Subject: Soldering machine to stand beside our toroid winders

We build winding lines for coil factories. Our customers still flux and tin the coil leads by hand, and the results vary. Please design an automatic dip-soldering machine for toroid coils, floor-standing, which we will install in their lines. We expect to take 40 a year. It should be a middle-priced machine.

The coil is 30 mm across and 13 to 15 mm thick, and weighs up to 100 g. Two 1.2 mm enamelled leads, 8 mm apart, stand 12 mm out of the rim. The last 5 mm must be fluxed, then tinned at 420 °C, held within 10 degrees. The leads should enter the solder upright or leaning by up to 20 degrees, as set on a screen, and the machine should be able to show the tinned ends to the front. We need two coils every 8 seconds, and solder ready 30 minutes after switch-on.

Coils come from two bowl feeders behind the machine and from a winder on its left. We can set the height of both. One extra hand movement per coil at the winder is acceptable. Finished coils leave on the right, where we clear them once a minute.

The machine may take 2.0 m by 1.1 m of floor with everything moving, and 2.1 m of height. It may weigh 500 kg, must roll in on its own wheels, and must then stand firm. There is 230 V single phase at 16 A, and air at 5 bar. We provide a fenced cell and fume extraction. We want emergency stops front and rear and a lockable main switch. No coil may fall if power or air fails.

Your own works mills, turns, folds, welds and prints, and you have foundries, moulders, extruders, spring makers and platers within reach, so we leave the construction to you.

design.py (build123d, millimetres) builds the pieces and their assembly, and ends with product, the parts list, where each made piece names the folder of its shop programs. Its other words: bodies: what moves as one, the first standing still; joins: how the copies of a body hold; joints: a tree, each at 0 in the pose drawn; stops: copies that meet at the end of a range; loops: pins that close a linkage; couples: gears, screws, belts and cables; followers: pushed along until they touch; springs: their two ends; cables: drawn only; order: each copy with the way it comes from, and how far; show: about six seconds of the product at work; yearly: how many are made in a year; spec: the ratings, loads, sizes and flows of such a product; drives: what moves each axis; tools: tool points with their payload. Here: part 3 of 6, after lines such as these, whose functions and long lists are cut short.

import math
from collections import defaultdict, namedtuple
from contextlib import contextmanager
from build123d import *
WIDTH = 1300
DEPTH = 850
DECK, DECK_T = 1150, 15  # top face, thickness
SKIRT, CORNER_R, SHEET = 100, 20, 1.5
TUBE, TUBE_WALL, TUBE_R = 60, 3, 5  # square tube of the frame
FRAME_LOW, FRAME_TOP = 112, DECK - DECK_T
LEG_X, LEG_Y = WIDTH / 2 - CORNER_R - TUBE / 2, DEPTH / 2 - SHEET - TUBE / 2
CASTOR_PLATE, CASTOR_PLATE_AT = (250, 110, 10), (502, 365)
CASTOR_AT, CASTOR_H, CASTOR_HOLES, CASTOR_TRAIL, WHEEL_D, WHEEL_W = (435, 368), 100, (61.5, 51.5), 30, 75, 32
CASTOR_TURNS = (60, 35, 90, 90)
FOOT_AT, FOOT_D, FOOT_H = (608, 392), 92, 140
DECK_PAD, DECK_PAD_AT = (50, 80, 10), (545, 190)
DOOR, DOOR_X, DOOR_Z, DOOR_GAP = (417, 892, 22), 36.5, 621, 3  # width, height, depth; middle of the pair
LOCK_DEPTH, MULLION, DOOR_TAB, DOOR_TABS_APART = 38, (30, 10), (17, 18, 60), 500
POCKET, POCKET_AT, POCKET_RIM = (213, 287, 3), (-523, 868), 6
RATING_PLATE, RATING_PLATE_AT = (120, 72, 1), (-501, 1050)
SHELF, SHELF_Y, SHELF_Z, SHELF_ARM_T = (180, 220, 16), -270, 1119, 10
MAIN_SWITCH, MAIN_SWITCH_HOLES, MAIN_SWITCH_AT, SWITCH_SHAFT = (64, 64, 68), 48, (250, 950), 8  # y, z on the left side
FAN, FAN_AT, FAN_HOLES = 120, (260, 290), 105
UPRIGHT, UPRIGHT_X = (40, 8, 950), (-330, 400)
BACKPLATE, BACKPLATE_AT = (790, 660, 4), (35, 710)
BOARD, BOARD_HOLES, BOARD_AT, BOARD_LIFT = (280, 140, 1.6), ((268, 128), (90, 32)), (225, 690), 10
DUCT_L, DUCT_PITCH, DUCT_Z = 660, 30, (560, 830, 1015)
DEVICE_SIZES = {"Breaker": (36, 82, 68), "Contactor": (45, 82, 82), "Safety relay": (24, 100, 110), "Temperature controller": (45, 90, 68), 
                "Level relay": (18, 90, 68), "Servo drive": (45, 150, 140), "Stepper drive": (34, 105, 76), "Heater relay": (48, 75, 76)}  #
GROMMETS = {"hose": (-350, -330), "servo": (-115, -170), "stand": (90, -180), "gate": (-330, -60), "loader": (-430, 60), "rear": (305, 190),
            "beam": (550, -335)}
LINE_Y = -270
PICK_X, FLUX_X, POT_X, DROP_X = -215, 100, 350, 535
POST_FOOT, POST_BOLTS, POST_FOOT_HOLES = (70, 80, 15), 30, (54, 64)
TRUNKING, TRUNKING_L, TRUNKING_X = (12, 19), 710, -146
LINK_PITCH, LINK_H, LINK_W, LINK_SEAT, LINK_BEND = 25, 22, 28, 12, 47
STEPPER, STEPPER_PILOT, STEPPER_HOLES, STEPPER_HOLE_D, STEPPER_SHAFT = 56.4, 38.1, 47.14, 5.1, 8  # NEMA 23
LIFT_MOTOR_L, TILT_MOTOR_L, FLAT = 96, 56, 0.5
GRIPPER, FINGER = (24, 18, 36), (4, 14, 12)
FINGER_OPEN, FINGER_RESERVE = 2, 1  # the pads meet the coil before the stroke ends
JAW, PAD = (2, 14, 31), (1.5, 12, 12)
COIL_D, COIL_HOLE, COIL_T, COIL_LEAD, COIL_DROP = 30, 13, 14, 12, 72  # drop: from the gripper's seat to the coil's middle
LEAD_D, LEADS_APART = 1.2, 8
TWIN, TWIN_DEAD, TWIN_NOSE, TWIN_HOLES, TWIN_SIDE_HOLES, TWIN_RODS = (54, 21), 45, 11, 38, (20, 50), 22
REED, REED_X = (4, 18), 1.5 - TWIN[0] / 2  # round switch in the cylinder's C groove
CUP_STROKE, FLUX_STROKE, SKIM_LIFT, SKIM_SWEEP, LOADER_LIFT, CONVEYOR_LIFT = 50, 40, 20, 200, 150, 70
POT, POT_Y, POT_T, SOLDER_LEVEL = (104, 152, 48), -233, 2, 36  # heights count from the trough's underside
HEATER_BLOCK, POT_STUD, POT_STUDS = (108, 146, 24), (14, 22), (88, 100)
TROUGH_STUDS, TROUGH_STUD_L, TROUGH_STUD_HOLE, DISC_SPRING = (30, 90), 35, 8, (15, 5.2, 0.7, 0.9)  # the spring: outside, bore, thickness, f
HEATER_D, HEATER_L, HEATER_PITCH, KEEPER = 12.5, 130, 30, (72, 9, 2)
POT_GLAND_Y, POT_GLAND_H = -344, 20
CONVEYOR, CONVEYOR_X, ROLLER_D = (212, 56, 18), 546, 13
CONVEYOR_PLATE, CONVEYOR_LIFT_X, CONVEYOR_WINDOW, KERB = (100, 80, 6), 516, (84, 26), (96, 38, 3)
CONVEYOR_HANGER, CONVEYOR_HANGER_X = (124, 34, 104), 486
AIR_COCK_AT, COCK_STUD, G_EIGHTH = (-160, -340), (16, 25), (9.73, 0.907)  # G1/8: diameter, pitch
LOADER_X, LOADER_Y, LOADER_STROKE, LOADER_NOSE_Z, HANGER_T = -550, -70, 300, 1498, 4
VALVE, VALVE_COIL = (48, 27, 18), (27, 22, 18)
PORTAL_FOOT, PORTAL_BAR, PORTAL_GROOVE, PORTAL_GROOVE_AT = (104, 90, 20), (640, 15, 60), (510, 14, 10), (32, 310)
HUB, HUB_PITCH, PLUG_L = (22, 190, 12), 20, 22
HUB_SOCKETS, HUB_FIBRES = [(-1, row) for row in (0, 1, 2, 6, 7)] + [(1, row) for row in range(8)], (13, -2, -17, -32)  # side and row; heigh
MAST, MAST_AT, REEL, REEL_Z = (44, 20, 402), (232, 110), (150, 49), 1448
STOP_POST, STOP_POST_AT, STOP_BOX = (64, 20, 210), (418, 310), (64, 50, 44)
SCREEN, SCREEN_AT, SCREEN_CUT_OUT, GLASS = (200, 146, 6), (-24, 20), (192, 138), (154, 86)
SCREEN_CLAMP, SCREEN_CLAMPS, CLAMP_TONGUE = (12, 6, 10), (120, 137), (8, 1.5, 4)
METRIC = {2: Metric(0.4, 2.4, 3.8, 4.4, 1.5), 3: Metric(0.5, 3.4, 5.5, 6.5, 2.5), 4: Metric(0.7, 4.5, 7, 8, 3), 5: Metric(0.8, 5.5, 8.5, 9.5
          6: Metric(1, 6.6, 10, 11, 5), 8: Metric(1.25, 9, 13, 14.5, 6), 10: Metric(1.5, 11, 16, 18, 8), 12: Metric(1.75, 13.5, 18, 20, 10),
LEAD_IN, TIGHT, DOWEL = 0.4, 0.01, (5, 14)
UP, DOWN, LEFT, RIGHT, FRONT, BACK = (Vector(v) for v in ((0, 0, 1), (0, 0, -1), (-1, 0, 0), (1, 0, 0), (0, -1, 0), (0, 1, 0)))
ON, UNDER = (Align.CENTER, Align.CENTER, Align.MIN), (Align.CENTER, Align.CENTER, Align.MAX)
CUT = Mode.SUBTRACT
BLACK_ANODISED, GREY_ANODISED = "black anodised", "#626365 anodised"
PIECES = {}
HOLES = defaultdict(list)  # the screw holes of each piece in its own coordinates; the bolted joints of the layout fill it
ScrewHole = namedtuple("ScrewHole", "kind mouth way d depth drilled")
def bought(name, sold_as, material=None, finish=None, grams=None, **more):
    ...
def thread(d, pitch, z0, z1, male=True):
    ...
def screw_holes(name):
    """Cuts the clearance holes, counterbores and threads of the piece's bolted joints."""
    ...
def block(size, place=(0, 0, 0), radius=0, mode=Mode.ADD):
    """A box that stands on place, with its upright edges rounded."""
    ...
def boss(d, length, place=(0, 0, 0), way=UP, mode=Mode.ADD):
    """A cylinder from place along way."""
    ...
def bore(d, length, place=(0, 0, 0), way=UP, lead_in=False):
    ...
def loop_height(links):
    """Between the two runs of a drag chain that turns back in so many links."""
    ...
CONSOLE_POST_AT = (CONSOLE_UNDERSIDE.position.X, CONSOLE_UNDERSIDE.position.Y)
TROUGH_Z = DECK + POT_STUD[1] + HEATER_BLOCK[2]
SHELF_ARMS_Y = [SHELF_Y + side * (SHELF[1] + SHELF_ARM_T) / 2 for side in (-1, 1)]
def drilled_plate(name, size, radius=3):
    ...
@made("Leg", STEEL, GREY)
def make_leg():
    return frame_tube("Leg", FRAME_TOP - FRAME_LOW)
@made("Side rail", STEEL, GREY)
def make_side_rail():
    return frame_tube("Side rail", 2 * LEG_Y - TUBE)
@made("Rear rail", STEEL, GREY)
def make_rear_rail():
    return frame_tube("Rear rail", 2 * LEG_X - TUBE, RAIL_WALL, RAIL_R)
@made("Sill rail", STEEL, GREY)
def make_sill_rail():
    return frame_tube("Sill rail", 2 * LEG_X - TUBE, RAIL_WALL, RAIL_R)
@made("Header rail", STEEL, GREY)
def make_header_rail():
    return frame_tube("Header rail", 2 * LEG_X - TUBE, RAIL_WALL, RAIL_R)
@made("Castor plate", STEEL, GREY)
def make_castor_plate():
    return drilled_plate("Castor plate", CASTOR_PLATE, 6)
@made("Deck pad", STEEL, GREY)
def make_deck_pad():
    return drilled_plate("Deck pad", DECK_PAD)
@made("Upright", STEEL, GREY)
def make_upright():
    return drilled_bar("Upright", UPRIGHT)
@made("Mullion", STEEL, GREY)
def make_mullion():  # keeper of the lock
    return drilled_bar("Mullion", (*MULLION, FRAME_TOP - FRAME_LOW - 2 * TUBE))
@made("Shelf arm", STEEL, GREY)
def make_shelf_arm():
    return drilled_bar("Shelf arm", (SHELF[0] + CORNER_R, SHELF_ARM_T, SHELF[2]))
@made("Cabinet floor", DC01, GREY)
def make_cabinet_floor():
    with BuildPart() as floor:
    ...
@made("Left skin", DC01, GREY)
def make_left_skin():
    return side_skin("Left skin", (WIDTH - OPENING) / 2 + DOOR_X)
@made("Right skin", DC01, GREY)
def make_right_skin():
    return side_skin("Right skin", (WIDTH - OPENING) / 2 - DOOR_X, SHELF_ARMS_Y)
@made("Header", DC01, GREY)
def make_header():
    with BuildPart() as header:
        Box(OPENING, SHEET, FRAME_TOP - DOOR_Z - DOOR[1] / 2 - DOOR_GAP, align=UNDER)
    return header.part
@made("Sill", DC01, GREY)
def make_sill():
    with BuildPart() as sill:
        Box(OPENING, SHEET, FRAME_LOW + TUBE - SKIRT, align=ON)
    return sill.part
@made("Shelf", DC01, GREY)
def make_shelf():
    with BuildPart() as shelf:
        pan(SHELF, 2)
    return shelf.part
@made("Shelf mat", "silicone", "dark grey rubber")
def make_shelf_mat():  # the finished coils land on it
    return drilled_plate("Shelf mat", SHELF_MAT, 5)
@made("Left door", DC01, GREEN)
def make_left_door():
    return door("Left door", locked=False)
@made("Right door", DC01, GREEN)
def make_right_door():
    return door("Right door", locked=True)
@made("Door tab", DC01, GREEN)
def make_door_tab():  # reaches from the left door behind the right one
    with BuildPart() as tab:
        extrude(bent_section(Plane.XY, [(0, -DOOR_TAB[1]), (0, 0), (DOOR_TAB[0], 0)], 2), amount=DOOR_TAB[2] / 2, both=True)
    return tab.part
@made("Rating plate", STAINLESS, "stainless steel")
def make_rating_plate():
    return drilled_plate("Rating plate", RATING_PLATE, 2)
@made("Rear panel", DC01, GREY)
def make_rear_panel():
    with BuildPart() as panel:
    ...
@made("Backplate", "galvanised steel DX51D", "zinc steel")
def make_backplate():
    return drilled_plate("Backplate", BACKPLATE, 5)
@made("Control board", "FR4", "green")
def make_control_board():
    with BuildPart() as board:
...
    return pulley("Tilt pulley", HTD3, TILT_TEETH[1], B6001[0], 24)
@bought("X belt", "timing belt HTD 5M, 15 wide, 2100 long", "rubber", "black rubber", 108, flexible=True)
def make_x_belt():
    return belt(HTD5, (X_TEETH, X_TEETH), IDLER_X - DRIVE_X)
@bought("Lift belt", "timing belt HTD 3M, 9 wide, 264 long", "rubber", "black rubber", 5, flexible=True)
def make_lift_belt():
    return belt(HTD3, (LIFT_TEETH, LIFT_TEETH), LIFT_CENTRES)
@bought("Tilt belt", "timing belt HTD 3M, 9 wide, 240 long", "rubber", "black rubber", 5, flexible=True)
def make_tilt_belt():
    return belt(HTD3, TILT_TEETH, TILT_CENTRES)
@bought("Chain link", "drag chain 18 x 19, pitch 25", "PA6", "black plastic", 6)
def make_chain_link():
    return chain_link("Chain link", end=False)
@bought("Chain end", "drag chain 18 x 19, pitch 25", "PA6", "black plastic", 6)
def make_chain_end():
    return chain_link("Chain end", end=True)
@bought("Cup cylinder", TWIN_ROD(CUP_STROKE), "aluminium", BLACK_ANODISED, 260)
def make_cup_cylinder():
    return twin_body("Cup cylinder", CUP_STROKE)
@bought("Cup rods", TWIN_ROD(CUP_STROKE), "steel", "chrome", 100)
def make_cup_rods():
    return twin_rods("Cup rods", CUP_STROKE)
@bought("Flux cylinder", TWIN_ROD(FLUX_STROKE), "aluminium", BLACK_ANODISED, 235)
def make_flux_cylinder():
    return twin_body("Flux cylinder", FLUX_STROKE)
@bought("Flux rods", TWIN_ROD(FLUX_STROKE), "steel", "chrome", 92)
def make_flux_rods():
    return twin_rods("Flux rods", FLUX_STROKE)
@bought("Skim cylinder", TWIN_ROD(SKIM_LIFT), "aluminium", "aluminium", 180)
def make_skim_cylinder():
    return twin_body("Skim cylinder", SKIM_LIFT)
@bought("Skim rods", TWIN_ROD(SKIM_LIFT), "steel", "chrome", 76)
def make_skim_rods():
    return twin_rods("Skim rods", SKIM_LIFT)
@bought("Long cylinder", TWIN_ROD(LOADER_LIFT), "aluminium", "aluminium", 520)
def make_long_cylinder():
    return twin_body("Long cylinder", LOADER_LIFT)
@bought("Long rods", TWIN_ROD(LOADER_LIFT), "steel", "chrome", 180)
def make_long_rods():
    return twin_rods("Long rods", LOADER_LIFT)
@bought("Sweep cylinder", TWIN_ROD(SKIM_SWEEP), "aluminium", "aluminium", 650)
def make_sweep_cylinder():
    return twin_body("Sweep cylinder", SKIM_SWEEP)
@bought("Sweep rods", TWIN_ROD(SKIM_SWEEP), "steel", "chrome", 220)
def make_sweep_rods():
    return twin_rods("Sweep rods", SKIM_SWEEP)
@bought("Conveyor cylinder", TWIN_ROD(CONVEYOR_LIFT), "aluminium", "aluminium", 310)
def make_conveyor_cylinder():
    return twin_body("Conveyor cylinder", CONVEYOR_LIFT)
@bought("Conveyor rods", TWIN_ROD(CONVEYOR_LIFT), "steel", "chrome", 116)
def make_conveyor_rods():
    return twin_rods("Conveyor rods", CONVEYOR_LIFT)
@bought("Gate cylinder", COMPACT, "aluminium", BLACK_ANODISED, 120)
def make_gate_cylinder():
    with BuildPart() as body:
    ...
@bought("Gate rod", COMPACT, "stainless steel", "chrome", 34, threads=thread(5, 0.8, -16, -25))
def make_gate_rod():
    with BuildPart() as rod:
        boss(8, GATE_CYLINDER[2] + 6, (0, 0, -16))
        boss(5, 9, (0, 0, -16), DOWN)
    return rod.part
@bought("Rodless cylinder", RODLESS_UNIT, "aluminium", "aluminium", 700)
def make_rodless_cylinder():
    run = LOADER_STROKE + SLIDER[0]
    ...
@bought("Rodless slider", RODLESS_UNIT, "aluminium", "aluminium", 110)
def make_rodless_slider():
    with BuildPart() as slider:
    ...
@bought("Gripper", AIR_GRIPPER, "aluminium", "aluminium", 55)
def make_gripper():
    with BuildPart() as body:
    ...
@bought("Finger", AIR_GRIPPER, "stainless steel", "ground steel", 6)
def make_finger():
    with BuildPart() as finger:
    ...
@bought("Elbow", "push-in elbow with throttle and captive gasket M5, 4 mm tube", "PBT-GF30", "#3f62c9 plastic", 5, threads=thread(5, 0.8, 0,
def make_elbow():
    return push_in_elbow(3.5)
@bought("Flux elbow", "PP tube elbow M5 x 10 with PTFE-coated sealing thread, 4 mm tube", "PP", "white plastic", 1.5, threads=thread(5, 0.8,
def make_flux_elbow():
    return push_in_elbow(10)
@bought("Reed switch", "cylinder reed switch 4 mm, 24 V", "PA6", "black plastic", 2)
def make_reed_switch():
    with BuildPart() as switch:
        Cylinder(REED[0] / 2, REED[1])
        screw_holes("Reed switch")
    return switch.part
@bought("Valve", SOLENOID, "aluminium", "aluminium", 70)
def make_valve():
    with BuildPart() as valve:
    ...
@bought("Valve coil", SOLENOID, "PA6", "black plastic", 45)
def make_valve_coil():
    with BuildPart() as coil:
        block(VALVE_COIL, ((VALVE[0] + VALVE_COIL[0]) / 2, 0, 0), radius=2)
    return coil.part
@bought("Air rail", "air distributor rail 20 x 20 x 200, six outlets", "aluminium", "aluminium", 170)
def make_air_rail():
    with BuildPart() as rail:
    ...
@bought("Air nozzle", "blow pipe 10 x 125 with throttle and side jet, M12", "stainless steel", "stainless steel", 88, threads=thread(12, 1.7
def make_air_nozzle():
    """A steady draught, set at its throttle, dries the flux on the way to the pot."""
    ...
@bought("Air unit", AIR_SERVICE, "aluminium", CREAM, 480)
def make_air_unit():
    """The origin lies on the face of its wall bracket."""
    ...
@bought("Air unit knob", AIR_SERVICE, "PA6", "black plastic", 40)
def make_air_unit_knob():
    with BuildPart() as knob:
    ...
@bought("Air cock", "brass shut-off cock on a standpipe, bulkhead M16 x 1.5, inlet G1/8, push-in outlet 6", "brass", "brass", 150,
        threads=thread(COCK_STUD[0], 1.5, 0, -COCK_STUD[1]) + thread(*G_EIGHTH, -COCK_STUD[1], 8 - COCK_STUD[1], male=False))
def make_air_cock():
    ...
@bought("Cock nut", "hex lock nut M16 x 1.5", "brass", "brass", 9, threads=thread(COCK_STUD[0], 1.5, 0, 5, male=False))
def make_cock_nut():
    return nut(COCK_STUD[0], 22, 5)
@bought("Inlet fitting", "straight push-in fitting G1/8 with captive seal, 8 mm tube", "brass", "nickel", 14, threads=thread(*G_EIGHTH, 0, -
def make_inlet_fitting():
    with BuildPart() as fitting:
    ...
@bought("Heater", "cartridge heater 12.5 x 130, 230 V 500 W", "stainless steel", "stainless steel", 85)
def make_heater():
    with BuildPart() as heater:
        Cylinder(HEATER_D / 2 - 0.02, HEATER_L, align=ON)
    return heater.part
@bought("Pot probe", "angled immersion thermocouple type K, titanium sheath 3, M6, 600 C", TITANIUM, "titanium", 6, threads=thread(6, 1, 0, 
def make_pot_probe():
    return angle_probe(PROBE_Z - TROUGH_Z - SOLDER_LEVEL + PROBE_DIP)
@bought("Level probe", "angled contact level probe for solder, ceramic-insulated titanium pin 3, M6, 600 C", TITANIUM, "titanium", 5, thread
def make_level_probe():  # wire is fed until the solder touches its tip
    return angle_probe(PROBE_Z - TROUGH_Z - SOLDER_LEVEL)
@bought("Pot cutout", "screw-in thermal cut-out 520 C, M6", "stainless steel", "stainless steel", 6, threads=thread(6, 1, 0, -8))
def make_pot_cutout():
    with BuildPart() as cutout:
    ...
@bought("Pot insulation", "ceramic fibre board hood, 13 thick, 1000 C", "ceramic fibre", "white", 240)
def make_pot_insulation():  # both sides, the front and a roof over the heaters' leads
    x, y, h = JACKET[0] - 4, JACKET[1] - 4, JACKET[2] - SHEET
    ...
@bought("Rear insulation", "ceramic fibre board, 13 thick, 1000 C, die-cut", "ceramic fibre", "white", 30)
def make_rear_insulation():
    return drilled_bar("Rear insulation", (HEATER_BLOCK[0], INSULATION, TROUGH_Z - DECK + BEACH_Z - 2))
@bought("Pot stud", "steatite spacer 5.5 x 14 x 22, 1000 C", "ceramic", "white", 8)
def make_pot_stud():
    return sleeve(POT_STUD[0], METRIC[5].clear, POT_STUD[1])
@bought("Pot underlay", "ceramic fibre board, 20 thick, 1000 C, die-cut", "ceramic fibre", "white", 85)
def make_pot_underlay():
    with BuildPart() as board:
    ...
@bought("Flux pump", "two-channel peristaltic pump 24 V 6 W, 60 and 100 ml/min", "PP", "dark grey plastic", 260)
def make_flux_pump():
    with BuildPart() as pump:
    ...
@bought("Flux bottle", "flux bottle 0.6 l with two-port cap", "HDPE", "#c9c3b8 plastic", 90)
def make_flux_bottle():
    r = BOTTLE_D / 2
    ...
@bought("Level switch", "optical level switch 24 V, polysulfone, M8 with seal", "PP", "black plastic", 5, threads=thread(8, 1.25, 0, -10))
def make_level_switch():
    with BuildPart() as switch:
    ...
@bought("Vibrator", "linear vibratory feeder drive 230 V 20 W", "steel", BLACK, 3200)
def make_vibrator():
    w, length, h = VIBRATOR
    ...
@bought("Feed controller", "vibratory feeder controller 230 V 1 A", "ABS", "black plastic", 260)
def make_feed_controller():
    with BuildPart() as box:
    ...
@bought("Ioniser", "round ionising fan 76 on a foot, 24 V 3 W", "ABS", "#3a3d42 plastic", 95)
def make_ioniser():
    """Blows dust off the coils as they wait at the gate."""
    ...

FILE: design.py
@bought("Fibre head", "fibre-optic sensor head M4", "brass", "nickel", 1.9, threads=thread(4, 0.7, 0, -5))
def make_fibre_head():
    with BuildPart() as head:
        boss(4, 5, way=DOWN)
        hexagon(7, 3)
        boss(3, 8)
    return head.part


def hub_port(side, row):
    return Vector(side * HUB[0] / 2, (3.5 - row) * HUB_PITCH, HUB[2] / 2)


@bought("Sensor hub", "sensor hub 24 V, thirteen side-entry M8 sockets and four fibre amplifiers", "PA6", "black plastic", 160,
        threads=[{"male": False, "d": 8, "pitch": 1, "from": list(hub_port(side, row)), "to": list(hub_port(side, row) + LEFT * (8 * side))} for side, row in HUB_SOCKETS])
def make_sensor_hub():
    """Its plugs lie flat on the stand, out of the carriage's path; the lamps face the front."""
    with BuildPart() as hub:
        block(HUB, radius=3)
        with Locations((0, 0, HUB[2])):
            with GridLocations(1, HUB_PITCH, 1, 8):
                Hole(4, 1)
        for side, row in HUB_SOCKETS:
            bore(8, 8, hub_port(side, row), LEFT * side)
        for y in HUB_FIBRES:
            bore(2.2, 8, (-HUB[0] / 2, y, HUB[2] / 2), RIGHT)
        screw_holes("Sensor hub")
    return hub.part


@bought("Hub plug", "moulded sensor plug M8 x 1, three poles, keyed", "PA6", "black plastic", 4, threads=thread(8, 1, 0, -6))
def make_hub_plug():
    with BuildPart() as part:
        boss(8, 6, way=DOWN)
        boss(9.5, 8)
        boss(8, PLUG_L)
        chamfer(part.edges().sort_by(Axis.Z)[-1], 1)
    return part.part


@bought("Splitter", "passive splitter for sensors and valves, 24 V, three keyed M8 sockets", "PA6", "black plastic", 12)
def make_splitter():
    with BuildPart() as splitter:
        block((48, 14, 10), radius=3)
        with Locations((0, 0, 10)):
            with GridLocations(11, 1, 3, 1):
                Cylinder(4, 3, align=ON)
        screw_holes("Splitter")
    return splitter.part


@bought("Earth lug", "nickel cable lug 4 mm2, eye 5.5, 650 C", "nickel", "nickel", 1.5)
def make_earth_lug():
    with BuildPart() as lug:
        boss(10, 1)
        block((12, 5, 1), (6, 0, 0))
        boss(5, 6, (8, 0, 3), RIGHT)
        screw_holes("Earth lug")
    return lug.part


@bought("Axis sensor", "flat inductive sensor 28 x 10 x 7, side sensing 2.5 mm, 24 V", "PBT-GF30", "#e08a5a plastic", 8)
def make_axis_sensor():
    return drilled_plate("Axis sensor", (28, 10, 7), 1)


BELT_CONVEYOR = "low belt conveyor 40 x 210 with side guides and built-in 24 V 8 W motor"
ROLLERS_APART = CONVEYOR[0] - 20


@bought("Conveyor frame", BELT_CONVEYOR, "aluminium", "aluminium", 330)
def make_conveyor_frame():
    length, width, h = CONVEYOR
    with BuildPart() as frame:
        for side in (-1, 1):
            block((length, 6, h), (0, side * (width / 2 - 3), 0))
            block((length, 2, 12), (0, side * (width / 2 - 5), h))
            block((CONVEYOR_PLATE[0], 12, 4), (CONVEYOR_LIFT_X - CONVEYOR_X, side * (width / 2 + 5), 0))
        block((ROLLERS_APART - 20, width, 10), (0, 0, 5))
        for x in (-ROLLERS_APART / 2, ROLLERS_APART / 2):
            bore(5.1, width, (x, -width / 2, h / 2), BACK)
        screw_holes("Conveyor frame")
    return frame.part


@bought("Conveyor roller", BELT_CONVEYOR, "steel", "bright steel", 50)
def make_conveyor_roller():
    with BuildPart() as roller:
        Cylinder(ROLLER_D / 2, CONVEYOR[1] - 12.2)
        Cylinder(2.5, CONVEYOR[1])
    return roller.part


@bought("Conveyor belt", BELT_CONVEYOR, "silicone", "dark grey rubber", 20, flexible=True)
def make_conveyor_belt():
    with BuildPart() as band:
        with BuildSketch():
            SlotCenterToCenter(ROLLERS_APART, ROLLER_D + 2)
            SlotCenterToCenter(ROLLERS_APART, ROLLER_D, mode=CUT)
        extrude(amount=20, both=True)
    return band.part


@bought("Wire feeder", "solder wire feeder 24 V 5 W", "PA6", "#33383a plastic", 240)
def make_wire_feeder():
    with BuildPart() as feeder:
        with BuildSketch(Plane.XZ) as outline:
            Polygon((-22, 0), (26, 0), (28, 42), (-6, 40), (-22, 22), align=None)
            fillet(outline.vertices().filter_by(lambda v: v.Y > 1), 12)
        extrude(amount=30, dir=BACK)
        block((MAST[0], 12, 5), (0, -6, 0))
        screw_holes("Wire feeder")
    return feeder.part


@bought("Solder reel", "reel of solder wire 2 mm, 4 kg", "tin", "black plastic", 4000)
def make_solder_reel():
    d, width = REEL
    with BuildPart() as reel:
        boss(d - 22, width)
        for z in (0, width - 5):
            boss(d, 5, (0, 0, z))
        Hole(5.1)
    return reel.part


@bought("Reel pin", "shoulder screw ISO 7379 10 x 50, M8", "steel", "blackened steel", 45, threads=thread(8, 1.25, 0, -13))
def make_reel_pin():
    return shoulder_screw(10, REEL[1] + 1, (8, 13), (16, 7), 5)


@bought("Coil", "toroid coil 30 x 14 with two leads", "copper", "copper", 35, prop=True)
def make_coil():
    with BuildPart() as coil:
        with BuildSketch(Plane.YZ):
            Circle(COIL_D / 2)
            Circle(COIL_HOLE / 2, mode=CUT)
        extrude(amount=COIL_T / 2, both=True)
        fillet(coil.edges().filter_by(GeomType.CIRCLE), 1)
        for side in (-1, 1):
            boss(LEAD_D, COIL_LEAD + 2, (side * LEADS_APART / 2, 0, 2 - COIL_D / 2), DOWN)
    return coil.part


# ---------------------------------------------------------------- Bought electrics

TOUCH_PANEL = "touch panel 7 inch, 24 V 7 W, RS-485, with four panel clamps"
STOP_BUTTON = "emergency stop button 22 mm, 28 mm head, twist release, 2 NC"
STOP_STATION = "emergency stop station, 40 mm head, twist release, 2 NC"


@bought("Screen", TOUCH_PANEL, "ABS", "#26282f plastic", 480)
def make_screen():
    with BuildPart() as screen:
        block(SCREEN, radius=4)
        block((SCREEN_CUT_OUT[0] - 1, SCREEN_CUT_OUT[1] - 1, 26), (0, 0, -26), radius=3)
        block((*GLASS, 2), (0, 8, SCREEN[2] - 2), mode=CUT)
        with Locations((0, 0, -20)):
            with GridLocations(*SCREEN_CLAMPS, 2, 2):
                Box(CLAMP_TONGUE[0] + 0.2, 2 * CLAMP_TONGUE[1], CLAMP_TONGUE[2] + 0.2, align=ON, mode=CUT)
    return screen.part


@bought("Screen glass", TOUCH_PANEL, "PC", "#6c6c7c plastic", 30)
def make_screen_glass():
    with BuildPart() as glass:
        block((*GLASS, 1), (0, 8, SCREEN[2] - 2))
    return glass.part


@bought("Screen clamp", TOUCH_PANEL, "zinc steel", "zinc steel", 5)
def make_screen_clamp():  # its tongue hooks into the screen, and its screw bears on the housing
    with BuildPart() as clamp:
        block(SCREEN_CLAMP, (0, SCREEN_CLAMP[1] / 2, 0))
        block(CLAMP_TONGUE, (0, -CLAMP_TONGUE[1] / 2, 0))
        screw_holes("Screen clamp")
    return clamp.part


def mushroom(d):
    with BuildPart() as head:
        boss(18, 10)
        boss(d, 14, (0, 0, 10))
        fillet(head.edges().sort_by(Axis.Z)[-1], 5)
    return head.part


@bought("Stop switch", STOP_BUTTON, "PA6", "black plastic", 42, threads=thread(22, 1.5, 0, -13))
def make_stop_switch():
    with BuildPart() as switch:
        boss(28, 8)
        boss(22, 14, way=DOWN)
        block((15, 15, 30), (0, 0, -44), radius=2)
    return switch.part


@bought("Stop head", STOP_BUTTON, "PA6", "#b02a40 plastic", 9)
def make_stop_head():
    return mushroom(28)


@bought("Stop nut", "panel nut M22 x 1.5", "PA6", "grey plastic", 4, threads=thread(22, 1.5, 0, 6, male=False))
def make_stop_nut():
    return nut(22, 27, 6)


@bought("Push button", "stainless anti-vandal switch M12, 1 NO, 24 V 2 A", "stainless steel", "stainless steel", 6, threads=thread(12, 0.75, 0, -12))
def make_push_button():
    with BuildPart() as button:
        boss(14, 1.5)
        boss(9, 3)
        boss(12, 12, way=DOWN)
        boss(10, 20, way=DOWN)
    return button.part


@bought("Button nut", "panel nut M12 x 0.75", "brass", "nickel", 1, threads=thread(12, 0.75, 0, 3, male=False))
def make_button_nut():
    return nut(12, 15, 3)


@bought("Rear stop box", STOP_STATION, "ABS", "white plastic", 110)
def make_rear_stop_box():
    with BuildPart() as box:
        block(STOP_BOX, radius=4)
        boss(28, 22, (-STOP_BOX[0] / 2, 0, STOP_BOX[2] / 2), LEFT)
        screw_holes("Rear stop box")
    return box.part


@bought("Rear stop head", STOP_STATION, "PA6", "#c8404e plastic", 14)
def make_rear_stop_head():
    return mushroom(40)


@bought("Fan", "cabinet fan 120 x 25, 24 V 4 W", "PBT-GF30", "black plastic", 170)
def make_fan():
    with BuildPart() as fan:
        block((FAN, FAN, 25), radius=5)
        Hole(FAN / 2 - 3)
        boss(42, 24)
        for turn in (0, 90):
            Box(FAN - 2, 4, 3, rotation=(0, 0, turn), align=ON)
        with Locations((0, 0, 14)):
            with PolarLocations(36, 7):
                Box(38, 22, 1.5, rotation=(40, 0, 0))
        screw_holes("Fan")
    return fan.part


@bought("DIN rail", "top-hat rail 35 x 7.5, 600 long", "zinc steel", "zinc steel", 200)
def make_din_rail():  # EN 60715
    half = [(13.5, 0), (13.5, 6.5), (17.5, 6.5), (17.5, 7.5), (12.5, 7.5), (12.5, 1)]
    with BuildPart() as rail:
        with BuildSketch(Plane.YZ):
            Polygon(*half, *[(-y, z) for y, z in half[::-1]], align=None)
        extrude(amount=300, both=True)
        screw_holes("DIN rail")
    return rail.part


@bought("Wiring duct", "slotted wiring duct 40 x 40, 660 long", "PVC", "grey plastic", 180)
def make_wiring_duct():
    with BuildPart() as duct:
        block((DUCT_L, 40, 40))
        block((DUCT_L, 36, 40), (0, 0, 2), mode=CUT)
        with Locations((0, 0, 10)):
            with GridLocations(DUCT_PITCH, 1, 21, 1):
                Box(12, 40, 30, align=ON, mode=CUT)
        screw_holes("Wiring duct")
    return duct.part


@bought("Trunking", "self-adhesive trunking 12 x 19, 710 long", "PVC", "#86955c plastic", 56)
def make_trunking():
    with BuildPart() as duct:
        with BuildSketch(Plane.YZ):
            RectangleRounded(*TRUNKING, 1)
            Rectangle(TRUNKING[0] - 2, TRUNKING[1] - 2, mode=CUT)
        extrude(amount=TRUNKING_L)
    return duct.part


def rail_device(width, height, depth, poles):
    """Snaps on a 35 mm rail whose face lies on z = 0; screw terminals on both shoulders."""
    with BuildPart() as device:
        block((width, height, depth - 14), (0, 0, -4))
        block((width, 45, depth))
        block((width, 35.2, 1.1), (0, 0, -1.1), mode=CUT)
        block((width, 34, 4), (0, 0, -4), mode=CUT)
        with Locations((0, 0, depth - 18)):
            with GridLocations(width / poles, height - 16, poles, 2):
                Hole(2.5, 5)
        block((0.6 * width, 14, 3), (0, 0, depth), radius=1)
    return device.part


ISOLATOR = "main switch, rotary isolator 230 V 32 A, 0-1, plate 64 x 64, red handle for a padlock"


@bought("Main switch", ISOLATOR, "PA6", "grey plastic", 190)
def make_main_switch():
    with BuildPart() as switch:
        block((*MAIN_SWITCH[:2], 10), radius=4)
        block((MAIN_SWITCH_HOLES, MAIN_SWITCH_HOLES, MAIN_SWITCH[2]), radius=12)
        bore(SWITCH_SHAFT + 0.1, 20)
        screw_holes("Main switch")
    return switch.part


@bought("Switch plate", ISOLATOR, "PA6", "yellow plastic", 18)
def make_switch_plate():
    with BuildPart() as plate:
        block((*MAIN_SWITCH[:2], 4), radius=4)
        Hole(SWITCH_SHAFT / 2 + 0.05)
        screw_holes("Switch plate")
    return plate.part


@bought("Switch handle", ISOLATOR, "PA6", "#c0281e plastic", 22)
def make_switch_handle():
    with BuildPart() as handle:
        boss(44, 6)
        block((54, 12, 26), radius=4)
        boss(SWITCH_SHAFT, 25, way=DOWN)
        bore(8, 12, (16, -6, 16), BACK)  # for the padlock
    return handle.part


@bought("Breaker", "earth-leakage circuit breaker 230 V 16 A 30 mA", "PA6", "white plastic", 210)
def make_breaker():
    return rail_device(*DEVICE_SIZES["Breaker"], 2)


@bought("Contactor", "contactor 230 V 18 A, coil 24 V", "PA6", "grey plastic", 360)
def make_contactor():
    return rail_device(*DEVICE_SIZES["Contactor"], 3)


@bought("Safety relay", "two-channel safety relay 24 V", "PA6", "yellow plastic", 190)
def make_safety_relay():
    return rail_device(*DEVICE_SIZES["Safety relay"], 3)


@bought("Temperature controller", "rail temperature controller (thermostat) 24 V, type K input, output for SSR, RS-485", "ABS", "black plastic", 160)
def make_temperature_controller():
    return rail_device(*DEVICE_SIZES["Temperature controller"], 3)


@bought("Level relay", "level relay 24 V for a contact probe", "PA6", "grey plastic", 80)
def make_level_relay():
    return rail_device(*DEVICE_SIZES["Level relay"], 2)


@bought("Terminals", "rail terminal block, 12 poles with earth and fuses, 4 mm2", "PA6", "grey plastic", 180)
def make_terminals():
    return rail_device(*DEVICE_SIZES["Terminals"], 12)


def panel_drive(name):
    """A book-shaped drive on a flange, with fins at one side and a row of plugs in front."""
    width, height, depth = DEVICE_SIZES[name]
    with BuildPart() as drive:
        block((width, height + 24, 3))
        block((width, height, depth))
        with Locations(*[(-width / 2, 0, z) for z in range(12, depth - 5, 10)]):
            Box(16, height, 6, mode=CUT)
        for y in (-height / 3, 0, height / 3):
            block((12, height / 4, 10), (5, y, depth))
        screw_holes(name)
    return drive.part


@bought("Servo drive", "AC servo drive 400 W, 230 V, 8.4 A peak", "aluminium", "#3c4660 plastic", 1000)
def make_servo_drive():
    return panel_drive("Servo drive")


@bought("Stepper drive", "stepper drive 48 V 5.6 A with encoder input and brake output", "aluminium", "white plastic", 300)
def make_stepper_drive():
    return panel_drive("Stepper drive")


@bought("Heater relay", "solid state relay 25 A on a heat sink, control 3 to 32 V", "aluminium", BLACK_ANODISED, 330)
def make_heater_relay():
    return panel_drive("Heater relay")


def power_supply(name):
    with BuildPart() as supply:
        block((239, 100, 2))
        block((215, 115, 30))
        block((18, 95, 16), (98.5, 0, 14), mode=CUT)
        with Locations((-20, 0, 30)):
            with GridLocations(12, 50, 10, 2):
                Box(4, 36, 2, mode=CUT)
        screw_holes(name)
    return supply.part


@bought("Control supply", "enclosed power supply with feet, 24 V 150 W, 6.5 A", "aluminium", "aluminium", 620)
def make_control_supply():
    return power_supply("Control supply")


@bought("Stepper supply", "enclosed power supply with feet, 48 V 350 W, 7.3 A", "aluminium", "aluminium", 760)
def make_stepper_supply():
    return power_supply("Stepper supply")


@bought("Board spacer", "nylon spacer 3.4 x 7 x 10", "PA6", "white plastic", 0.4)
def make_board_spacer():
    return sleeve(7, 3.4, BOARD_LIFT)


# ---------------------------------------------------------------- Layout: places, bolted joints and axes, in the order of assembly

PLACES, BODY_OF, SCREWS = defaultdict(list), {}, {}
ORDER, JOINS, JOINTS, COUPLES, DRIVES, LOOPS, CHAINS, CHAIN_LINKS, PORTS = [], [], [], [], [], [], {}, {}, {}
STOPS, FOLLOWERS, SPRINGS = [], [], []
BENCH = [ORDER]  # the steps of the groups that are being built
Port = namedtuple("Port", "body point way")


def at(point, z=UP, x=None):
    return Location(Plane(Vector(point), x or (BACK if abs(z.X) > 0.9 else RIGHT), z))


def piece_of(copy):
    return copy.rpartition("-")[0]


def frame_of(copy):
    return Plane(PLACES[piece_of(copy)][int(copy.rpartition("-")[2]) - 1])


def on(copy, *points):
    """Points of a copy in the product's coordinates."""
    return [frame_of(copy).from_local_coords(Vector(p)) for p in points]


def pair(centre, way, apart):
    return [Vector(centre) + way * (side * apart / 2) for side in (-1, 1)]


def four(centre, apart, ways=(RIGHT, BACK)):
    return [p for middle in pair(centre, ways[0], apart[0]) for p in pair(middle, ways[1], apart[1])]


def step(copies, way, travel):
    """way is the direction that the copies come from, or several moves from their place outward."""
    route = {"from": list(way), "travel": travel} if isinstance(way, Vector) else {"path": [list(move) for move in way]}
    BENCH[-1].append({"put": copies, **(route if BENCH[-1] else {})})


def place(piece, location, body):
    PLACES[piece].append(location if isinstance(location, Location) else Location(Vector(location)))
    copy = f"{piece}-{len(PLACES[piece])}"
    BODY_OF[copy] = body
    return copy


def put(piece, location, way=UP, body="frame", travel=150):
    copy = place(piece, location, body)
    step([copy], way, travel)
    return copy


def with_it(piece, location, body="frame"):
    """A further part of the bought unit that has just been put."""
    copy = place(piece, location, body)
    BENCH[-1][-1]["put"].append(copy)
    return copy


def lay(piece, location, body="frame"):
    """Belts are threaded into place; so are drag chains, whose links come snapped together."""
    copy = place(piece, location, body)
    BENCH[-1].append({"put": [copy], "in_place": "threaded"})
    return copy


@contextmanager
def group(name, way=UP, travel=700):
    BENCH.append([])
    yield
    steps = BENCH.pop()
    step(["@" + name], way, travel)
    BENCH[-1].insert(-1, {"group": name, "steps": steps})


def join(how, copy, *others):
    JOINS.extend([copy, other, how] for other in others)
    return copy


def hole(copy, kind, mouth, way, d, depth, drilled=0):
    own = frame_of(copy)
    start = own.to_local_coords(mouth)
    new = ScrewHole(kind, start, own.to_local_coords(mouth + way) - start, d, depth, drilled)
    if all(old.d != d or (old.mouth + old.way * (old.depth / 2) - start - new.way * (depth / 2)).length > 0.01 for old in HOLES[piece_of(copy)]):
        HOLES[piece_of(copy)].append(new)


def tap(copy, mouth, way, d, engaged=0, wall=0):
    """A thread that opens toward way: through a wall, or blind with two pitches to spare and the drill 2.5 deeper."""
    depth = wall or math.ceil(engaged + 2 * METRIC[d].pitch)
    hole(copy, "tap", Vector(mouth), -way, d, depth, 0 if wall else depth + math.ceil(5 * METRIC[d].pitch) / 2)

def screw_piece(standard, d, length, stainless=False):
    """Set screws, and all screws on the moving and the vibrating parts, go in with medium threadlocker. Those in heat or flux are stainless."""
    name = f"{dict(ISO4762='Screw', ISO7380='Button screw', ISO4026='Set screw')[standard]} M{d}x{length}" + " A2" * stainless
    steel = {"material": "stainless steel", "finish": "stainless steel"} if stainless else {"finish": "zinc steel"}
    PIECES[name], SCREWS[name] = {"bought": f"{standard} M{d}x{length}", **steel}, (standard, d, length)
    return name


def bolt(size, through, into, points, way, grip, sink=0, wall=0, standard="ISO4762", opening=None, clear=0, stainless=False, nuts=False):
    """Screws one copy to another. The points lie on the tapped face, way leads to the heads, sink is the counterbore's depth."""
    d, length = map(int, size[1:].split("x"))
    screws = []
    for point in map(Vector, points):
        hole(through, "clear", point, way, clear or METRIC[d].clear, grip)
        if sink:
            hole(through, "sink", point + way * grip, way, METRIC[d].bore, sink)
        if not nuts:
            tap(into, point, way, d, length - grip, wall)
        screws.append(place(screw_piece(standard, d, length, stainless), at(point + way * grip, way), BODY_OF[into]))
    step(screws, opening or way, length + sink + 3)


def set_screw(into, mouth, way, wall, length=5):
    """An M4 set screw whose tip bears on a shaft's flat, wall below the mouth."""
    tap(into, mouth, way, 4, wall=wall)
    put(screw_piece("ISO4026", 4, length), at(Vector(mouth) + way * (length - wall), way), way, BODY_OF[into], wall + 3)


def spare_screw(size, into, mouth, way):
    """A screw that is seated by itself in its thread."""
    d, length = map(int, size[1:].split("x"))
    screw_in(screw_piece("ISO4762", d, length), into, mouth, way, d, length)


def screw_in(piece, into, mouth, way, d, engaged=0, wall=0, x=None):
    tap(into, mouth, way, d, engaged, wall)
    return put(piece, at(mouth, way, x), way, BODY_OF[into], max(engaged, wall) + 3)


def fit_dowels(seat, points, way, out=DOWEL[1] / 2):
    """m6 pins, pressed into H7 holes until they stand out by so much."""
    for point in points:
        hole(seat, "dowel", point, -way, DOWEL[0], DOWEL[1] - out + 1)
        join("press", put("Dowel", at(point + way * (out - DOWEL[1]), way), way, BODY_OF[seat], 30), seat)
    return points


def on_dowels(copy, points, way, depth=DOWEL[1] / 2 + 1, d=DOWEL[0]):
    for point in points:
        hole(copy, "dowel", point, way, d, depth)
    return copy


def fit_fibre(name, into, mouth, way, wall):
    screw_in("Fibre head", into, mouth, way, 4, wall=wall)
    PORTS[name] = Port("frame", Vector(mouth) + way * 8, way)


def load_coil(name, point, way, body, travel):
    with group(name, way, travel):
        carrier, coil = put("Coil carrier", point, body=body), put("Coil", point, UP, body, 50)
    return join("clamp", carrier, coil)


def axis(name, kind, carrier, point, way, span=None, **more):
    JOINTS.append({"name": name, "type": kind, "on": carrier, "moves": name, "at": list(Vector(point)), "axis": list(way), **({"range": list(span)} if span else {}), **more})


def drive(joint, fixed, moving, rated, peak, speed, **more):
    DRIVES.append({"joint": joint, "by": [fixed, moving], "rated": rated, "peak": peak, "speed": speed, **more})


def bearing(size, location, way, outer_body, inner_body, travel=60):
    return put(f"Outer ring {size}", location, way, outer_body, travel), with_it(f"Inner ring {size}", location, inner_body)


def fit_pulley(piece, location, way, body, tooth, d, hub):
    wheel = put(piece, location, way, body, 40)
    set_screw(wheel, on(wheel, (hub / 2, 0, tooth.face / 2 + tooth.flange + tooth.hub / 2))[0], frame_of(wheel).x_dir, (hub - d) / 2 + FLAT)
    return wheel


def bolt_in_slots(motor, wall):
    """A stepper's four screws and lock nuts, which are tightened once its belt is on and taut."""
    way = frame_of(motor).z_dir
    for point in on(motor, *four((0, 0, 0), (STEPPER_HOLES,) * 2)):
        hole(motor, "clear", point, -way, STEPPER_HOLE_D, 5)
        put(screw_piece("ISO7380", 4, 16), at(point + way * wall, way), way, BODY_OF[motor], 20)
        put("Motor nut", at(point - way * 5, -way), -way, BODY_OF[motor], 10)


def fit_rail(piece, guide, length, location, seat, screw, wall=0):
    way = Plane(location).z_dir
    rail = put(piece, location, way, BODY_OF[seat])
    count = int((length - 12) // guide.pitch) + 1
    points = on(rail, *[((k - (count - 1) / 2) * guide.pitch, 0, 0) for k in range(count)])
    bolt(screw, rail, seat, points, way, guide.height - guide.sink, guide.sink, wall)
    return rail


def fit_elbow(name, into, mouth, way, out, wall=4.5, piece="Elbow"):
    screw_in(piece, into, mouth, way, 5, wall=wall, x=out)
    PORTS[name] = Port(BODY_OF[into], Vector(mouth) + way * 7.5 + out * 14, out)


def fit_twin(name, pieces, stroke, location, carrier, hoses, speed, out=0, way=UP):
    """A twin-rod cylinder with its elbows and reed switches, its rods standing out by so much."""
    own = Plane(location)
    body = put(pieces[0], location, way, carrier)
    rods = with_it(pieces[1], location * Pos(0, 0, stroke + TWIN_DEAD + TWIN_NOSE + out), name)
    for z in (stroke + 16, 14):
        reed = put("Reed switch", location * Pos(REED_X, 0, z), -own.z_dir, carrier, z + 12)
        mouth, head = on(reed, (-REED[0] / 2, 0, 6), (-1.14, 0, 6))  # its set screw jacks it against the lips of the groove
        tap(reed, mouth, -own.x_dir, 2, wall=REED[0])
        put(screw_piece("ISO4026", 2, 3), at(head, -own.x_dir), -own.x_dir, carrier, 7)
        PORTS[f"{name} reed {'in' if z == 14 else 'out'}"] = Port(carrier, on(body, (-TWIN[0] / 2 - 0.5, 0, z))[0], -own.x_dir)
    for letter, z in (("A", 10), ("B", stroke + TWIN_DEAD - 7)):
        fit_elbow(f"{name} {letter}", body, on(body, (TWIN[0] / 2, 0, z))[0], own.x_dir, hoses)
    axis(name, "slide", carrier, own.origin, own.z_dir, (-out, stroke - out))
    drive(name, body, rods, 150, 200, speed)
    return body, rods


def fit_valve(name, location, seat, wall=0):
    own, body = Plane(location), BODY_OF[seat]
    valve = put("Valve", location, own.z_dir, body, 30)
    with_it("Valve coil", location, body)
    bolt("M3x20", valve, seat, on(valve, (-17, -8, 0), (17, 8, 0)), own.z_dir, 14.5, 3.5, wall)
    for port, point, way in (("A", (-8, 17.5, 9), own.y_dir), ("B", (8, 17.5, 9), own.y_dir), ("P", (0, -17.5, 9), -own.y_dir), ("coil", (40, 0, 18), own.z_dir),
                             ("coil end", (VALVE[0] / 2 + VALVE_COIL[0], 0, 9), own.x_dir)):
        PORTS[f"{name} valve {port}"] = Port(body, on(valve, point)[0], way)


def fit_sensor(name, location, seat, wall=0):
    own = Plane(location)
    sensor = put("Axis sensor", location, own.z_dir, BODY_OF[seat], 20)
    bolt("M3x12", sensor, seat, on(sensor, *pair((0, 0, 0), RIGHT, 16)), own.z_dir, 7, wall=wall)
    PORTS[name] = Port(BODY_OF[seat], on(sensor, (-14, 0, 3.5))[0], -own.x_dir)


def fit_splitter(name, location, seat, wall):
    own = Plane(location)
    splitter = put("Splitter", location, own.z_dir, BODY_OF[seat], 25)
    bolt("M3x16", splitter, seat, on(splitter, *pair((0, 0, 0), RIGHT, 39)), own.z_dir, 10, wall=wall)
    for k in (1, 2, 3):
        PORTS[f"{name} splitter {k}"] = Port(BODY_OF[seat], on(splitter, (11 * (k - 2), 0, 13))[0], own.z_dir)


def fit_earth(name, location, seat, wall, opening=(FRONT * 800,)):
    own = Plane(location)
    lug = put("Earth lug", location, opening)
    put("Toothed washer", location * Pos(0, 0, 1), opening)
    bolt("M5x10", lug, seat, [own.origin], own.z_dir, 1.6, wall=wall, standard="ISO7380", opening=opening, stainless=True)
    PORTS[f"{name} earth"] = Port("frame", on(lug, (14, 0, 3))[0], own.x_dir)


def fit_earth_nut(name, location, body="frame"):
    """Lug, washer and nut on a stud."""
    own = Plane(location)
    lug, *_ = [put(piece, location * Pos(0, 0, z), own.z_dir, body) for piece, z in (("Earth lug", 0), ("Toothed washer", 1), ("Earth nut", 1.6))]
    PORTS[f"{name} earth"] = Port(body, on(lug, (14, 0, 3))[0], own.x_dir)


def motor_socket(name, motor, side, length):
    PORTS[name] = Port(BODY_OF[motor], on(motor, (0, -side / 2 - 6, 8 - length))[0], -frame_of(motor).y_dir)


def fit_gripper(name, point, seat, screw, grip, hoses, sink=0):
    """A gripper hanging from point, with its fingers shut on a coil's thickness."""
    carrier, point = BODY_OF[seat], Vector(point)
    body = put("Gripper", point, DOWN, carrier, 40)
    sides = (("left", LEFT), ("right", RIGHT))
    reach = COIL_T / 2 + PAD[0]
    fingers = [with_it("Finger", at(point + DOWN * GRIPPER[2] + way * (reach - FINGER[0] / 2), x=way), f"{name} {side}") for side, way in sides]
    bolt(screw, seat, body, pair(point, BACK, 10), UP, grip, sink)
    for finger, (side, way) in zip(fingers, sides):
        tip = point + DOWN * (GRIPPER[2] + 1 + JAW[2])
        jaw = put("Jaw", at(tip + way * (reach + JAW[0] / 2), x=way), way, BODY_OF[finger], 15)
        bolt("M3x6", jaw, finger, pair(tip + way * reach + UP * (JAW[2] - 6), BACK, 6), way, JAW[0], wall=FINGER[0], standard="ISO7380")
        join("glue", put("Jaw pad", tip + way * (reach - PAD[0] / 2), DOWN, BODY_OF[finger], 20), jaw)  # silicone adhesive
        axis(BODY_OF[finger], "slide", carrier, tip, way, (-FINGER_RESERVE, FINGER_OPEN))
        drive(BODY_OF[finger], body, finger, 30, 30, 60)  # one piston works both fingers together
    for letter, z in (("A", 13), ("B", 24)):
        fit_elbow(f"{name} {letter}", body, point + Vector(0, -GRIPPER[1] / 2, -z), FRONT, hoses, 4)


def stand_post(piece, point, along, foot="Post foot", size=POST_FOOT, apart=POST_BOLTS):
    """A post on its foot, screwed from below with two screws in a row along that way."""
    base = Vector(*point, DECK)
    plate = put(foot, at(base, x=RIGHT if foot == "Portal foot" or along == BACK else BACK))
    post = put(piece, base + UP * size[2])
    bolt("M8x20" if foot == "Post foot" else "M8x25", plate, post, pair(base + UP * size[2], along, apart), DOWN, size[2] - 8.5, 8.5)
    return post, plate


def bolt_down(foot):
    if piece_of(foot) == "Post foot":
        bolt("M6x20", foot, deck, on(foot, *four((0, 0, 0), POST_FOOT_HOLES)), UP, 6, POST_FOOT[2] - 6, DECK_T)
    else:
        bolt("M8x25", foot, deck, on(foot, *four((0, 0, 0), (80, 68))), UP, 11, PORTAL_FOOT[2] - 11, DECK_T)


def bolt_from_below(size, into, points, grip=DECK_T, stainless=False):
    """Through the deck, from inside the cabinet."""
    bolt(size, deck, into, points, DOWN, grip, opening=(DOWN * 150, FRONT * 600), stainless=stainless)


def chain_pins(runs, travel=0):
    """The pins of a drag chain whose moving end has gone so far toward its bend; runs: links before, in and after the bend."""
    r, start = loop_height(runs[1]) / 2, runs[0] * LINK_PITCH + travel / 2
    for _ in range(4):
        def along(s):
            turn = min(max((s - start) / r, 0), math.pi)
            return min(s, start) + r * math.sin(turn) - max(s - start - math.pi * r, 0), r - r * math.cos(turn)
        pins, s = [(0, 0)], 0
        for _ in range(sum(runs)):
            for _ in range(6):
                s += LINK_PITCH - math.dist(along(s), pins[-1])
            pins.append(along(s))
        start += ((runs[0] - runs[2]) * LINK_PITCH + travel - pins[-1][0]) / 2
    return pins


def chain_headings(runs, travel=0):
    pins = chain_pins(runs, travel)
    return [abs(math.degrees(math.atan2(b[1] - a[1], b[0] - a[0]))) for a, b in zip(pins, pins[1:])]


def lay_chain(joint, runs, location, fixed, moving):
    """A drag chain, link by link; fixed and moving give each end's screw, seat and wall."""
    own, pins, headings, last = Plane(location), chain_pins(runs), chain_headings(runs), sum(runs) - 1
    bodies = [BODY_OF[fixed[1]], *[f"{joint} link {k}" for k in range(1, last)], BODY_OF[moving[1]]]
    spots = [location * Location((x, 0, z), (0, -heading, 0)) for (x, z), heading in zip(pins, headings)]
    for k, (screw, seat, wall) in ((0, fixed), (last, moving)):
        end = lay("Chain end", spots[k], bodies[k])
        bolt(screw, end, seat, on(end, *pair((LINK_PITCH / 2, 0, -LINK_SEAT), RIGHT, 7)), frame_of(end).z_dir, 3, wall=wall, standard="ISO7380")
    for k in range(1, last):
        lay("Chain link", spots[k], bodies[k])
        bend = headings[k] - headings[k - 1]
        back = 12 if k == last - 1 else 1  # the link at the moving end pivots both ways
        axis(bodies[k], "hinge", bodies[k - 1], spots[k].position, -own.y_dir, (-bend - back, LINK_BEND - bend), limp=True)
    LOOPS.append({"between": bodies[-2:], "at": list(spots[last].position), "axis": list(own.y_dir)})
    CHAINS[joint], CHAIN_LINKS[joint] = runs, list(zip(bodies, spots))


QUADRANTS = ((-1, -1), (1, -1), (-1, 1), (1, 1))

# The frame and its skins: MIG welded, then powder coated as one
with group("cabinet"):
    rail_z = (FRAME_LOW + TUBE / 2, FRAME_TOP - TUBE / 2)
    sides = {(0, -1): ("Sill rail", "Header rail"), (1, 0): ("Side rail",) * 2, (0, 1): ("Rear rail",) * 2, (-1, 0): ("Side rail",) * 2}
    legs, rails = {(-1, -1): put("Leg", (-LEG_X, -LEG_Y, sum(rail_z) / 2))}, defaultdict(list)
    for level, z in enumerate(rail_z):
        for (sx, sy), piece_names in sides.items():
            rails[sx, sy].append(put(piece_names[level], at((sx * LEG_X, sy * LEG_Y, z), BACK if sx else RIGHT), Vector(sx, sy, 0)))
            if (sx - sy, sx + sy) not in legs:
                legs[sx - sy, sx + sy] = put("Leg", ((sx - sy) * LEG_X, (sx + sy) * LEG_Y, sum(rail_z) / 2), Vector(sx, sy, 0))
        if not level:
            floor = join("weld", put("Cabinet floor", (0, 0, FRAME_LOW + TUBE), travel=1000), *[low for low, in rails.values()])
    castor_plates, deck_pads = [], []
    for sx, sy in QUADRANTS:
        join("weld", legs[sx, sy], *rails[0, sy], *rails[sx, 0])
        spot = at((sx * CASTOR_PLATE_AT[0], sy * CASTOR_PLATE_AT[1], FRAME_LOW - CASTOR_PLATE[2] * (sx == sy)), UP * (sx * sy), RIGHT * sx)
        castor_plates.append(join("weld", put("Castor plate", spot, DOWN), rails[0, sy][0], legs[sx, sy]))
        deck_pads.append(join("weld", put("Deck pad", (sx * DECK_PAD_AT[0], sy * DECK_PAD_AT[1], FRAME_TOP - DECK_PAD[2])), rails[sx, 0][1]))
    uprights = [join("weld", put("Upright", (x, LEG_Y - (TUBE + UPRIGHT[1]) / 2, FRAME_LOW + TUBE + SHEET), travel=1000), floor, rails[0, 1][1]) for x in UPRIGHT_X]
    join("weld", put("Mullion", (DOOR_X, LOCK_DEPTH - 1 - (DEPTH + MULLION[1]) / 2, FRAME_LOW + TUBE), FRONT), *rails[0, -1])
    skins = [join("weld", put(piece, at((s * WIDTH / 2, 0, SKIRT), x=LEFT * s), RIGHT * s, travel=320), legs[s, -1], legs[s, 1], *rails[0, -1], *rails[0, 1])
             for piece, s in (("Left skin", -1), ("Right skin", 1))]
    join("weld", put("Sill", (DOOR_X, (SHEET - DEPTH) / 2, SKIRT), FRONT), rails[0, -1][0])
    join("weld", put("Header", (DOOR_X, (SHEET - DEPTH) / 2, FRAME_TOP), FRONT), rails[0, -1][1])
    shelf_arms = [join("weld", put("Shelf arm", ((WIDTH + SHELF[0] - CORNER_R) / 2, y, SHELF_Z)), tube) for y, tube in zip(SHELF_ARMS_Y, (legs[1, -1], rails[1, 0][1]))]
    shelf = join("weld", put("Shelf", ((WIDTH + SHELF[0]) / 2, SHELF_Y, SHELF_Z), RIGHT), *shelf_arms)
join("glue", put("Shelf mat", on(shelf, (0, 0, 2))[0]), shelf)  # silicone adhesive

for k, ((sx, sy), plate, turn) in enumerate(zip(QUADRANTS, castor_plates, CASTOR_TURNS), 1):
    under = FRAME_LOW - CASTOR_PLATE[2]
    spot = Vector(sx * CASTOR_AT[0], sy * CASTOR_AT[1], under)
    wheel_at = Location(spot, (0, 0, turn)) * Location((-CASTOR_TRAIL, 0, WHEEL_D / 2 - CASTOR_H), (90, 0, 0))
    castor = put("Castor top", spot, DOWN)
    with_it("Castor fork", Location(spot, (0, 0, turn)), f"castor {k}")
    with_it("Castor wheel", wheel_at, f"wheel {k}")
    for point in four(spot, CASTOR_HOLES):
        bolt("M8x12", castor, plate, [point], DOWN, 3, wall=CASTOR_PLATE[2], standard="ISO7380", opening=(DOWN * 14, (point - spot) * 2, DOWN * 100))
    axis(f"castor {k}", "hinge", "frame", spot, UP)
    axis(f"wheel {k}", "hinge", f"castor {k}", wheel_at.position, Plane(wheel_at).z_dir)
    spot = Vector(sx * FOOT_AT[0], sy * FOOT_AT[1], 0)
    tap(plate, spot + UP * under, DOWN, 16, wall=CASTOR_PLATE[2])
    with group(f"foot {k}", DOWN, 150):
        put("Levelling foot", spot)
        put("Foot nut", at(spot + UP * under, DOWN))

spot = at((POCKET_AT[0], -DEPTH / 2, POCKET_AT[1]), FRONT)
join("glue", put("Pocket frame", spot, FRONT), skins[0])
with_it("Pocket window", spot)
rating = put("Rating plate", at((RATING_PLATE_AT[0], -DEPTH / 2, RATING_PLATE_AT[1]), FRONT), FRONT)
rating_holes = on(rating, *four((0, 0, 0), (RATING_PLATE[0] - 10, 36)))
bolt("M3x8", rating, skins[0], rating_holes, FRONT, RATING_PLATE[2], standard="ISO7380", nuts=True)
for point in rating_holes:
    hole(skins[0], "clear", point, BACK, METRIC[3].clear, SHEET)
    put("Plate nut", at(point + BACK * SHEET, BACK), (BACK * 100, UP * 200))

# The main switch on the left side cuts all power, the pot's too, and takes a padlock
SWITCH_AT = at((-WIDTH / 2, *MAIN_SWITCH_AT), LEFT, UP)
main_switch = put("Main switch", at(SWITCH_AT.position + RIGHT * SHEET, RIGHT), (RIGHT * 150, UP * 300))
switch_holes = on(main_switch, *four((0, 0, 0), (MAIN_SWITCH_HOLES,) * 2))
bolt("M4x12", put("Switch plate", SWITCH_AT, LEFT), main_switch, switch_holes, LEFT, SHEET + 4, wall=10, standard="ISO7380")
for point in switch_holes:
    hole(skins[0], "clear", point, LEFT, METRIC[4].clear, SHEET)
hole(skins[0], "clear", SWITCH_AT.position, RIGHT, SWITCH_SHAFT + 4, SHEET)
switch_handle = put("Switch handle", SWITCH_AT * Pos(0, 0, 4.1), LEFT, "main switch")
axis("main switch", "hinge", "frame", SWITCH_AT.position, LEFT, (0, 90), holds_by=[switch_handle, main_switch])

# The backplate with its devices
PANEL = at((0, LEG_Y - TUBE / 2 - UPRIGHT[1] - BACKPLATE[2], 0), FRONT)
RAIL_Z, DRIVE_Z, SUPPLY_Z = 930, BOARD_AT[1], 460
RAIL_DEVICES = {"breaker": ("Breaker", -225), "terminals": ("Terminals", -125), "drive contactor": ("Contactor", -20), "heat contactor": ("Contactor", 45),
                "thermostat": ("Temperature controller", 108), "safety": ("Safety relay", 155), "level relay": ("Level relay", 179), "control terminals": ("Terminals", 255)}
DRIVE_ROW = {"servo drive": ("Servo drive", -240), "lift drive": ("Stepper drive", -160), "tilt drive": ("Stepper drive", -90), "heater relay": ("Heater relay", 30)}
SUPPLIES = {"48 V": ("Stepper supply", -140), "24 V": ("Control supply", 180)}
with group("electrics", (FRONT * 20, UP * 800)):
    backplate = put("Backplate", PANEL * Pos(*BACKPLATE_AT, -BACKPLATE[2]))
    for piece, x, z, holes, grip in [("DIN rail", BACKPLATE_AT[0], RAIL_Z, [(-290, 0), (-22, 0), (290, 0)], 1),
                                     *[("Wiring duct", BACKPLATE_AT[0], z, [(-315, 0), (15, 0), (315, 0)], 2) for z in DUCT_Z],
                                     *[(piece, x, DRIVE_Z, pair((5, 0), BACK, DEVICE_SIZES[piece][1] + 14), 3) for piece, x in DRIVE_ROW.values()],
                                     *[(piece, x, SUPPLY_Z, [(-114, -35), (114, 35)], 2) for piece, x in SUPPLIES.values()]]:
        device = put(piece, PANEL * Pos(x, z), FRONT)
        bolt({1: "M4x5", 2: "M4x6", 3: "M4x8"}[grip], device, backplate, on(device, *holes), FRONT, grip, wall=BACKPLATE[2], standard="ISO7380")
    for piece, x in RAIL_DEVICES.values():
        join("snap", put(piece, PANEL * Pos(x, RAIL_Z, 7.5), FRONT), "DIN rail-1")
    spot = PANEL * Location((-300, 745, 0), (0, 0, 90))
    fit_earth("backplate", spot, backplate, BACKPLATE[2])
    put("Earth nut", spot * Location((0, 0, -BACKPLATE[2]), (180, 0, 0)), BACK)
    board_holes = [Plane(PANEL).from_local_coords(p) for apart in BOARD_HOLES for p in four((*BOARD_AT, 0), apart)]
    for spot in board_holes:
        put("Board spacer", at(spot, FRONT), FRONT)
    board = put("Control board", PANEL * Pos(*BOARD_AT, BOARD_LIFT), FRONT)
    bolt("M3x16", board, backplate, board_holes, FRONT, BOARD_LIFT + BOARD[2], wall=BACKPLATE[2])
for upright, x in zip(uprights, UPRIGHT_X):
    bolt("M8x12", backplate, upright, pair((x, PANEL.position.Y + BACKPLATE[2], BACKPLATE_AT[1]), UP, 600), FRONT, BACKPLATE[2], wall=UPRIGHT[1], standard="ISO7380")

with group("deck"):
    deck = put("Deck", (0, 0, FRAME_TOP))
    for spot in GROMMETS.values():
        join("press", put("Grommet", (*spot, DECK)), deck)
    join("press", put("Grommet", at((*CONSOLE_POST_AT, FRAME_TOP), DOWN), DOWN), deck)
    for piece, lock_nut, spot in (("Pot gland", "Pot gland nut", (POT_X, POT_GLAND_Y)), ("Air cock", "Cock nut", AIR_COCK_AT)):
        put(piece, at((*spot, DECK), x=BACK))
        put(lock_nut, at((*spot, FRAME_TOP), DOWN), DOWN)
    inlet_fitting = put("Inlet fitting", at((*AIR_COCK_AT, DECK - COCK_STUD[1]), DOWN), DOWN)

    # A cylinder under the deck raises the conveyor to the coils
    spot = Vector(CONVEYOR_LIFT_X, LINE_Y, DECK + KERB[2] - CONVEYOR_LIFT - TWIN_DEAD - TWIN_NOSE)
    with group("conveyor lift", DOWN, 100):
        hanger = put("Conveyor hanger", (CONVEYOR_HANGER_X, LINE_Y - TWIN[1] / 2, FRAME_TOP))
        cylinder, conveyor_rods = fit_twin("conveyor lift", ("Conveyor cylinder", "Conveyor rods"), CONVEYOR_LIFT, at(spot), "frame", DOWN, 200, way=BACK)
        bolt("M4x25", cylinder, hanger, on(cylinder, *[p for z in TWIN_SIDE_HOLES for p in pair((0, -TWIN[1] / 2, z), RIGHT, TWIN_HOLES)]), BACK, TWIN[1], wall=HANGER_T)
        fit_valve("conveyor lift", at(on(hanger, (-34, 0, -65))[0], BACK, LEFT), hanger, HANGER_T)
    bolt("M6x16", hanger, deck, on(hanger, *pair((0, 10 - CONVEYOR_HANGER[1], 0), RIGHT, 96)), DOWN, HANGER_T, wall=DECK_T)
    join("glue", put("Kerb", (CONVEYOR_LIFT_X, LINE_Y, DECK)), deck)  # silicone adhesive
for pad in deck_pads:
    bolt("M10x25", deck, pad, on(pad, (0, 0, DECK_PAD[2])), UP, DECK_T, wall=DECK_PAD[2], standard="ISO7380")
fit_earth("frame", PANEL * Location((UPRIGHT_X[0], 300, -BACKPLATE[2]), (0, 0, 90)), uprights[0], UPRIGHT[1])
fit_earth("deck", at((-345, 220, FRAME_TOP), DOWN, BACK), deck, DECK_T, (DOWN * 150, FRONT * 800))

# The pot: disc springs draw a TIG-welded titanium trough down on its heated block; 3.8 kg of solder fill it to 12 under the rim
block_z, block_face = DECK + POT_STUD[1], POT_Y - HEATER_BLOCK[1] / 2
heater_z = block_z + HEATER_BLOCK[2] / 2
join("rests", put("Pot underlay", (POT_X, POT_Y, DECK)), deck)
for spot in four((POT_X, POT_Y, DECK), POT_STUDS):  # the underlay's holes keep them in place
    put("Pot stud", spot)
with group("pot"):
    heater_block = put("Heater block", (POT_X, POT_Y, block_z))
    with group("crucible", travel=100):
        trough = put("Pot trough", (POT_X, POT_Y, TROUGH_Z))
        for way in (LEFT, RIGHT):
            join("weld", put("Pot end", Vector(POT_X, POT_Y, TROUGH_Z) + way * ((POT[0] + POT_T) / 2), way), trough)
        for spot in four((POT_X, POT_Y, TROUGH_Z), TROUGH_STUDS):
            join("weld", put("Trough stud", at(spot, DOWN), DOWN), trough)
    for spot in four((POT_X, POT_Y, block_z), TROUGH_STUDS):
        put("Disc spring", at(spot, DOWN), DOWN)
        put("Trough nut", at(spot + DOWN * DISC_SPRING[3], DOWN), DOWN)
bolt_from_below("M5x45", heater_block, four((POT_X, POT_Y, block_z), POT_STUDS), DECK_T + POT_STUD[1], stainless=True)
heaters = [put("Heater", at((POT_X + k * HEATER_PITCH, block_face, heater_z), BACK), FRONT) for k in (-1, 0, 1)]
spot = Vector(POT_X, block_face, block_z + KEEPER[1] / 2)
bolt("M4x8", put("Heater keeper", at(spot, FRONT), FRONT), heater_block, pair(spot, RIGHT, HEATER_PITCH), FRONT, KEEPER[2], standard="ISO7380", stainless=True)
earth_at, cutout_at = pair((POT_X, block_face, heater_z + 3), RIGHT, 3 * HEATER_PITCH)
cutout = screw_in("Pot cutout", heater_block, cutout_at, FRONT, 6, 8)
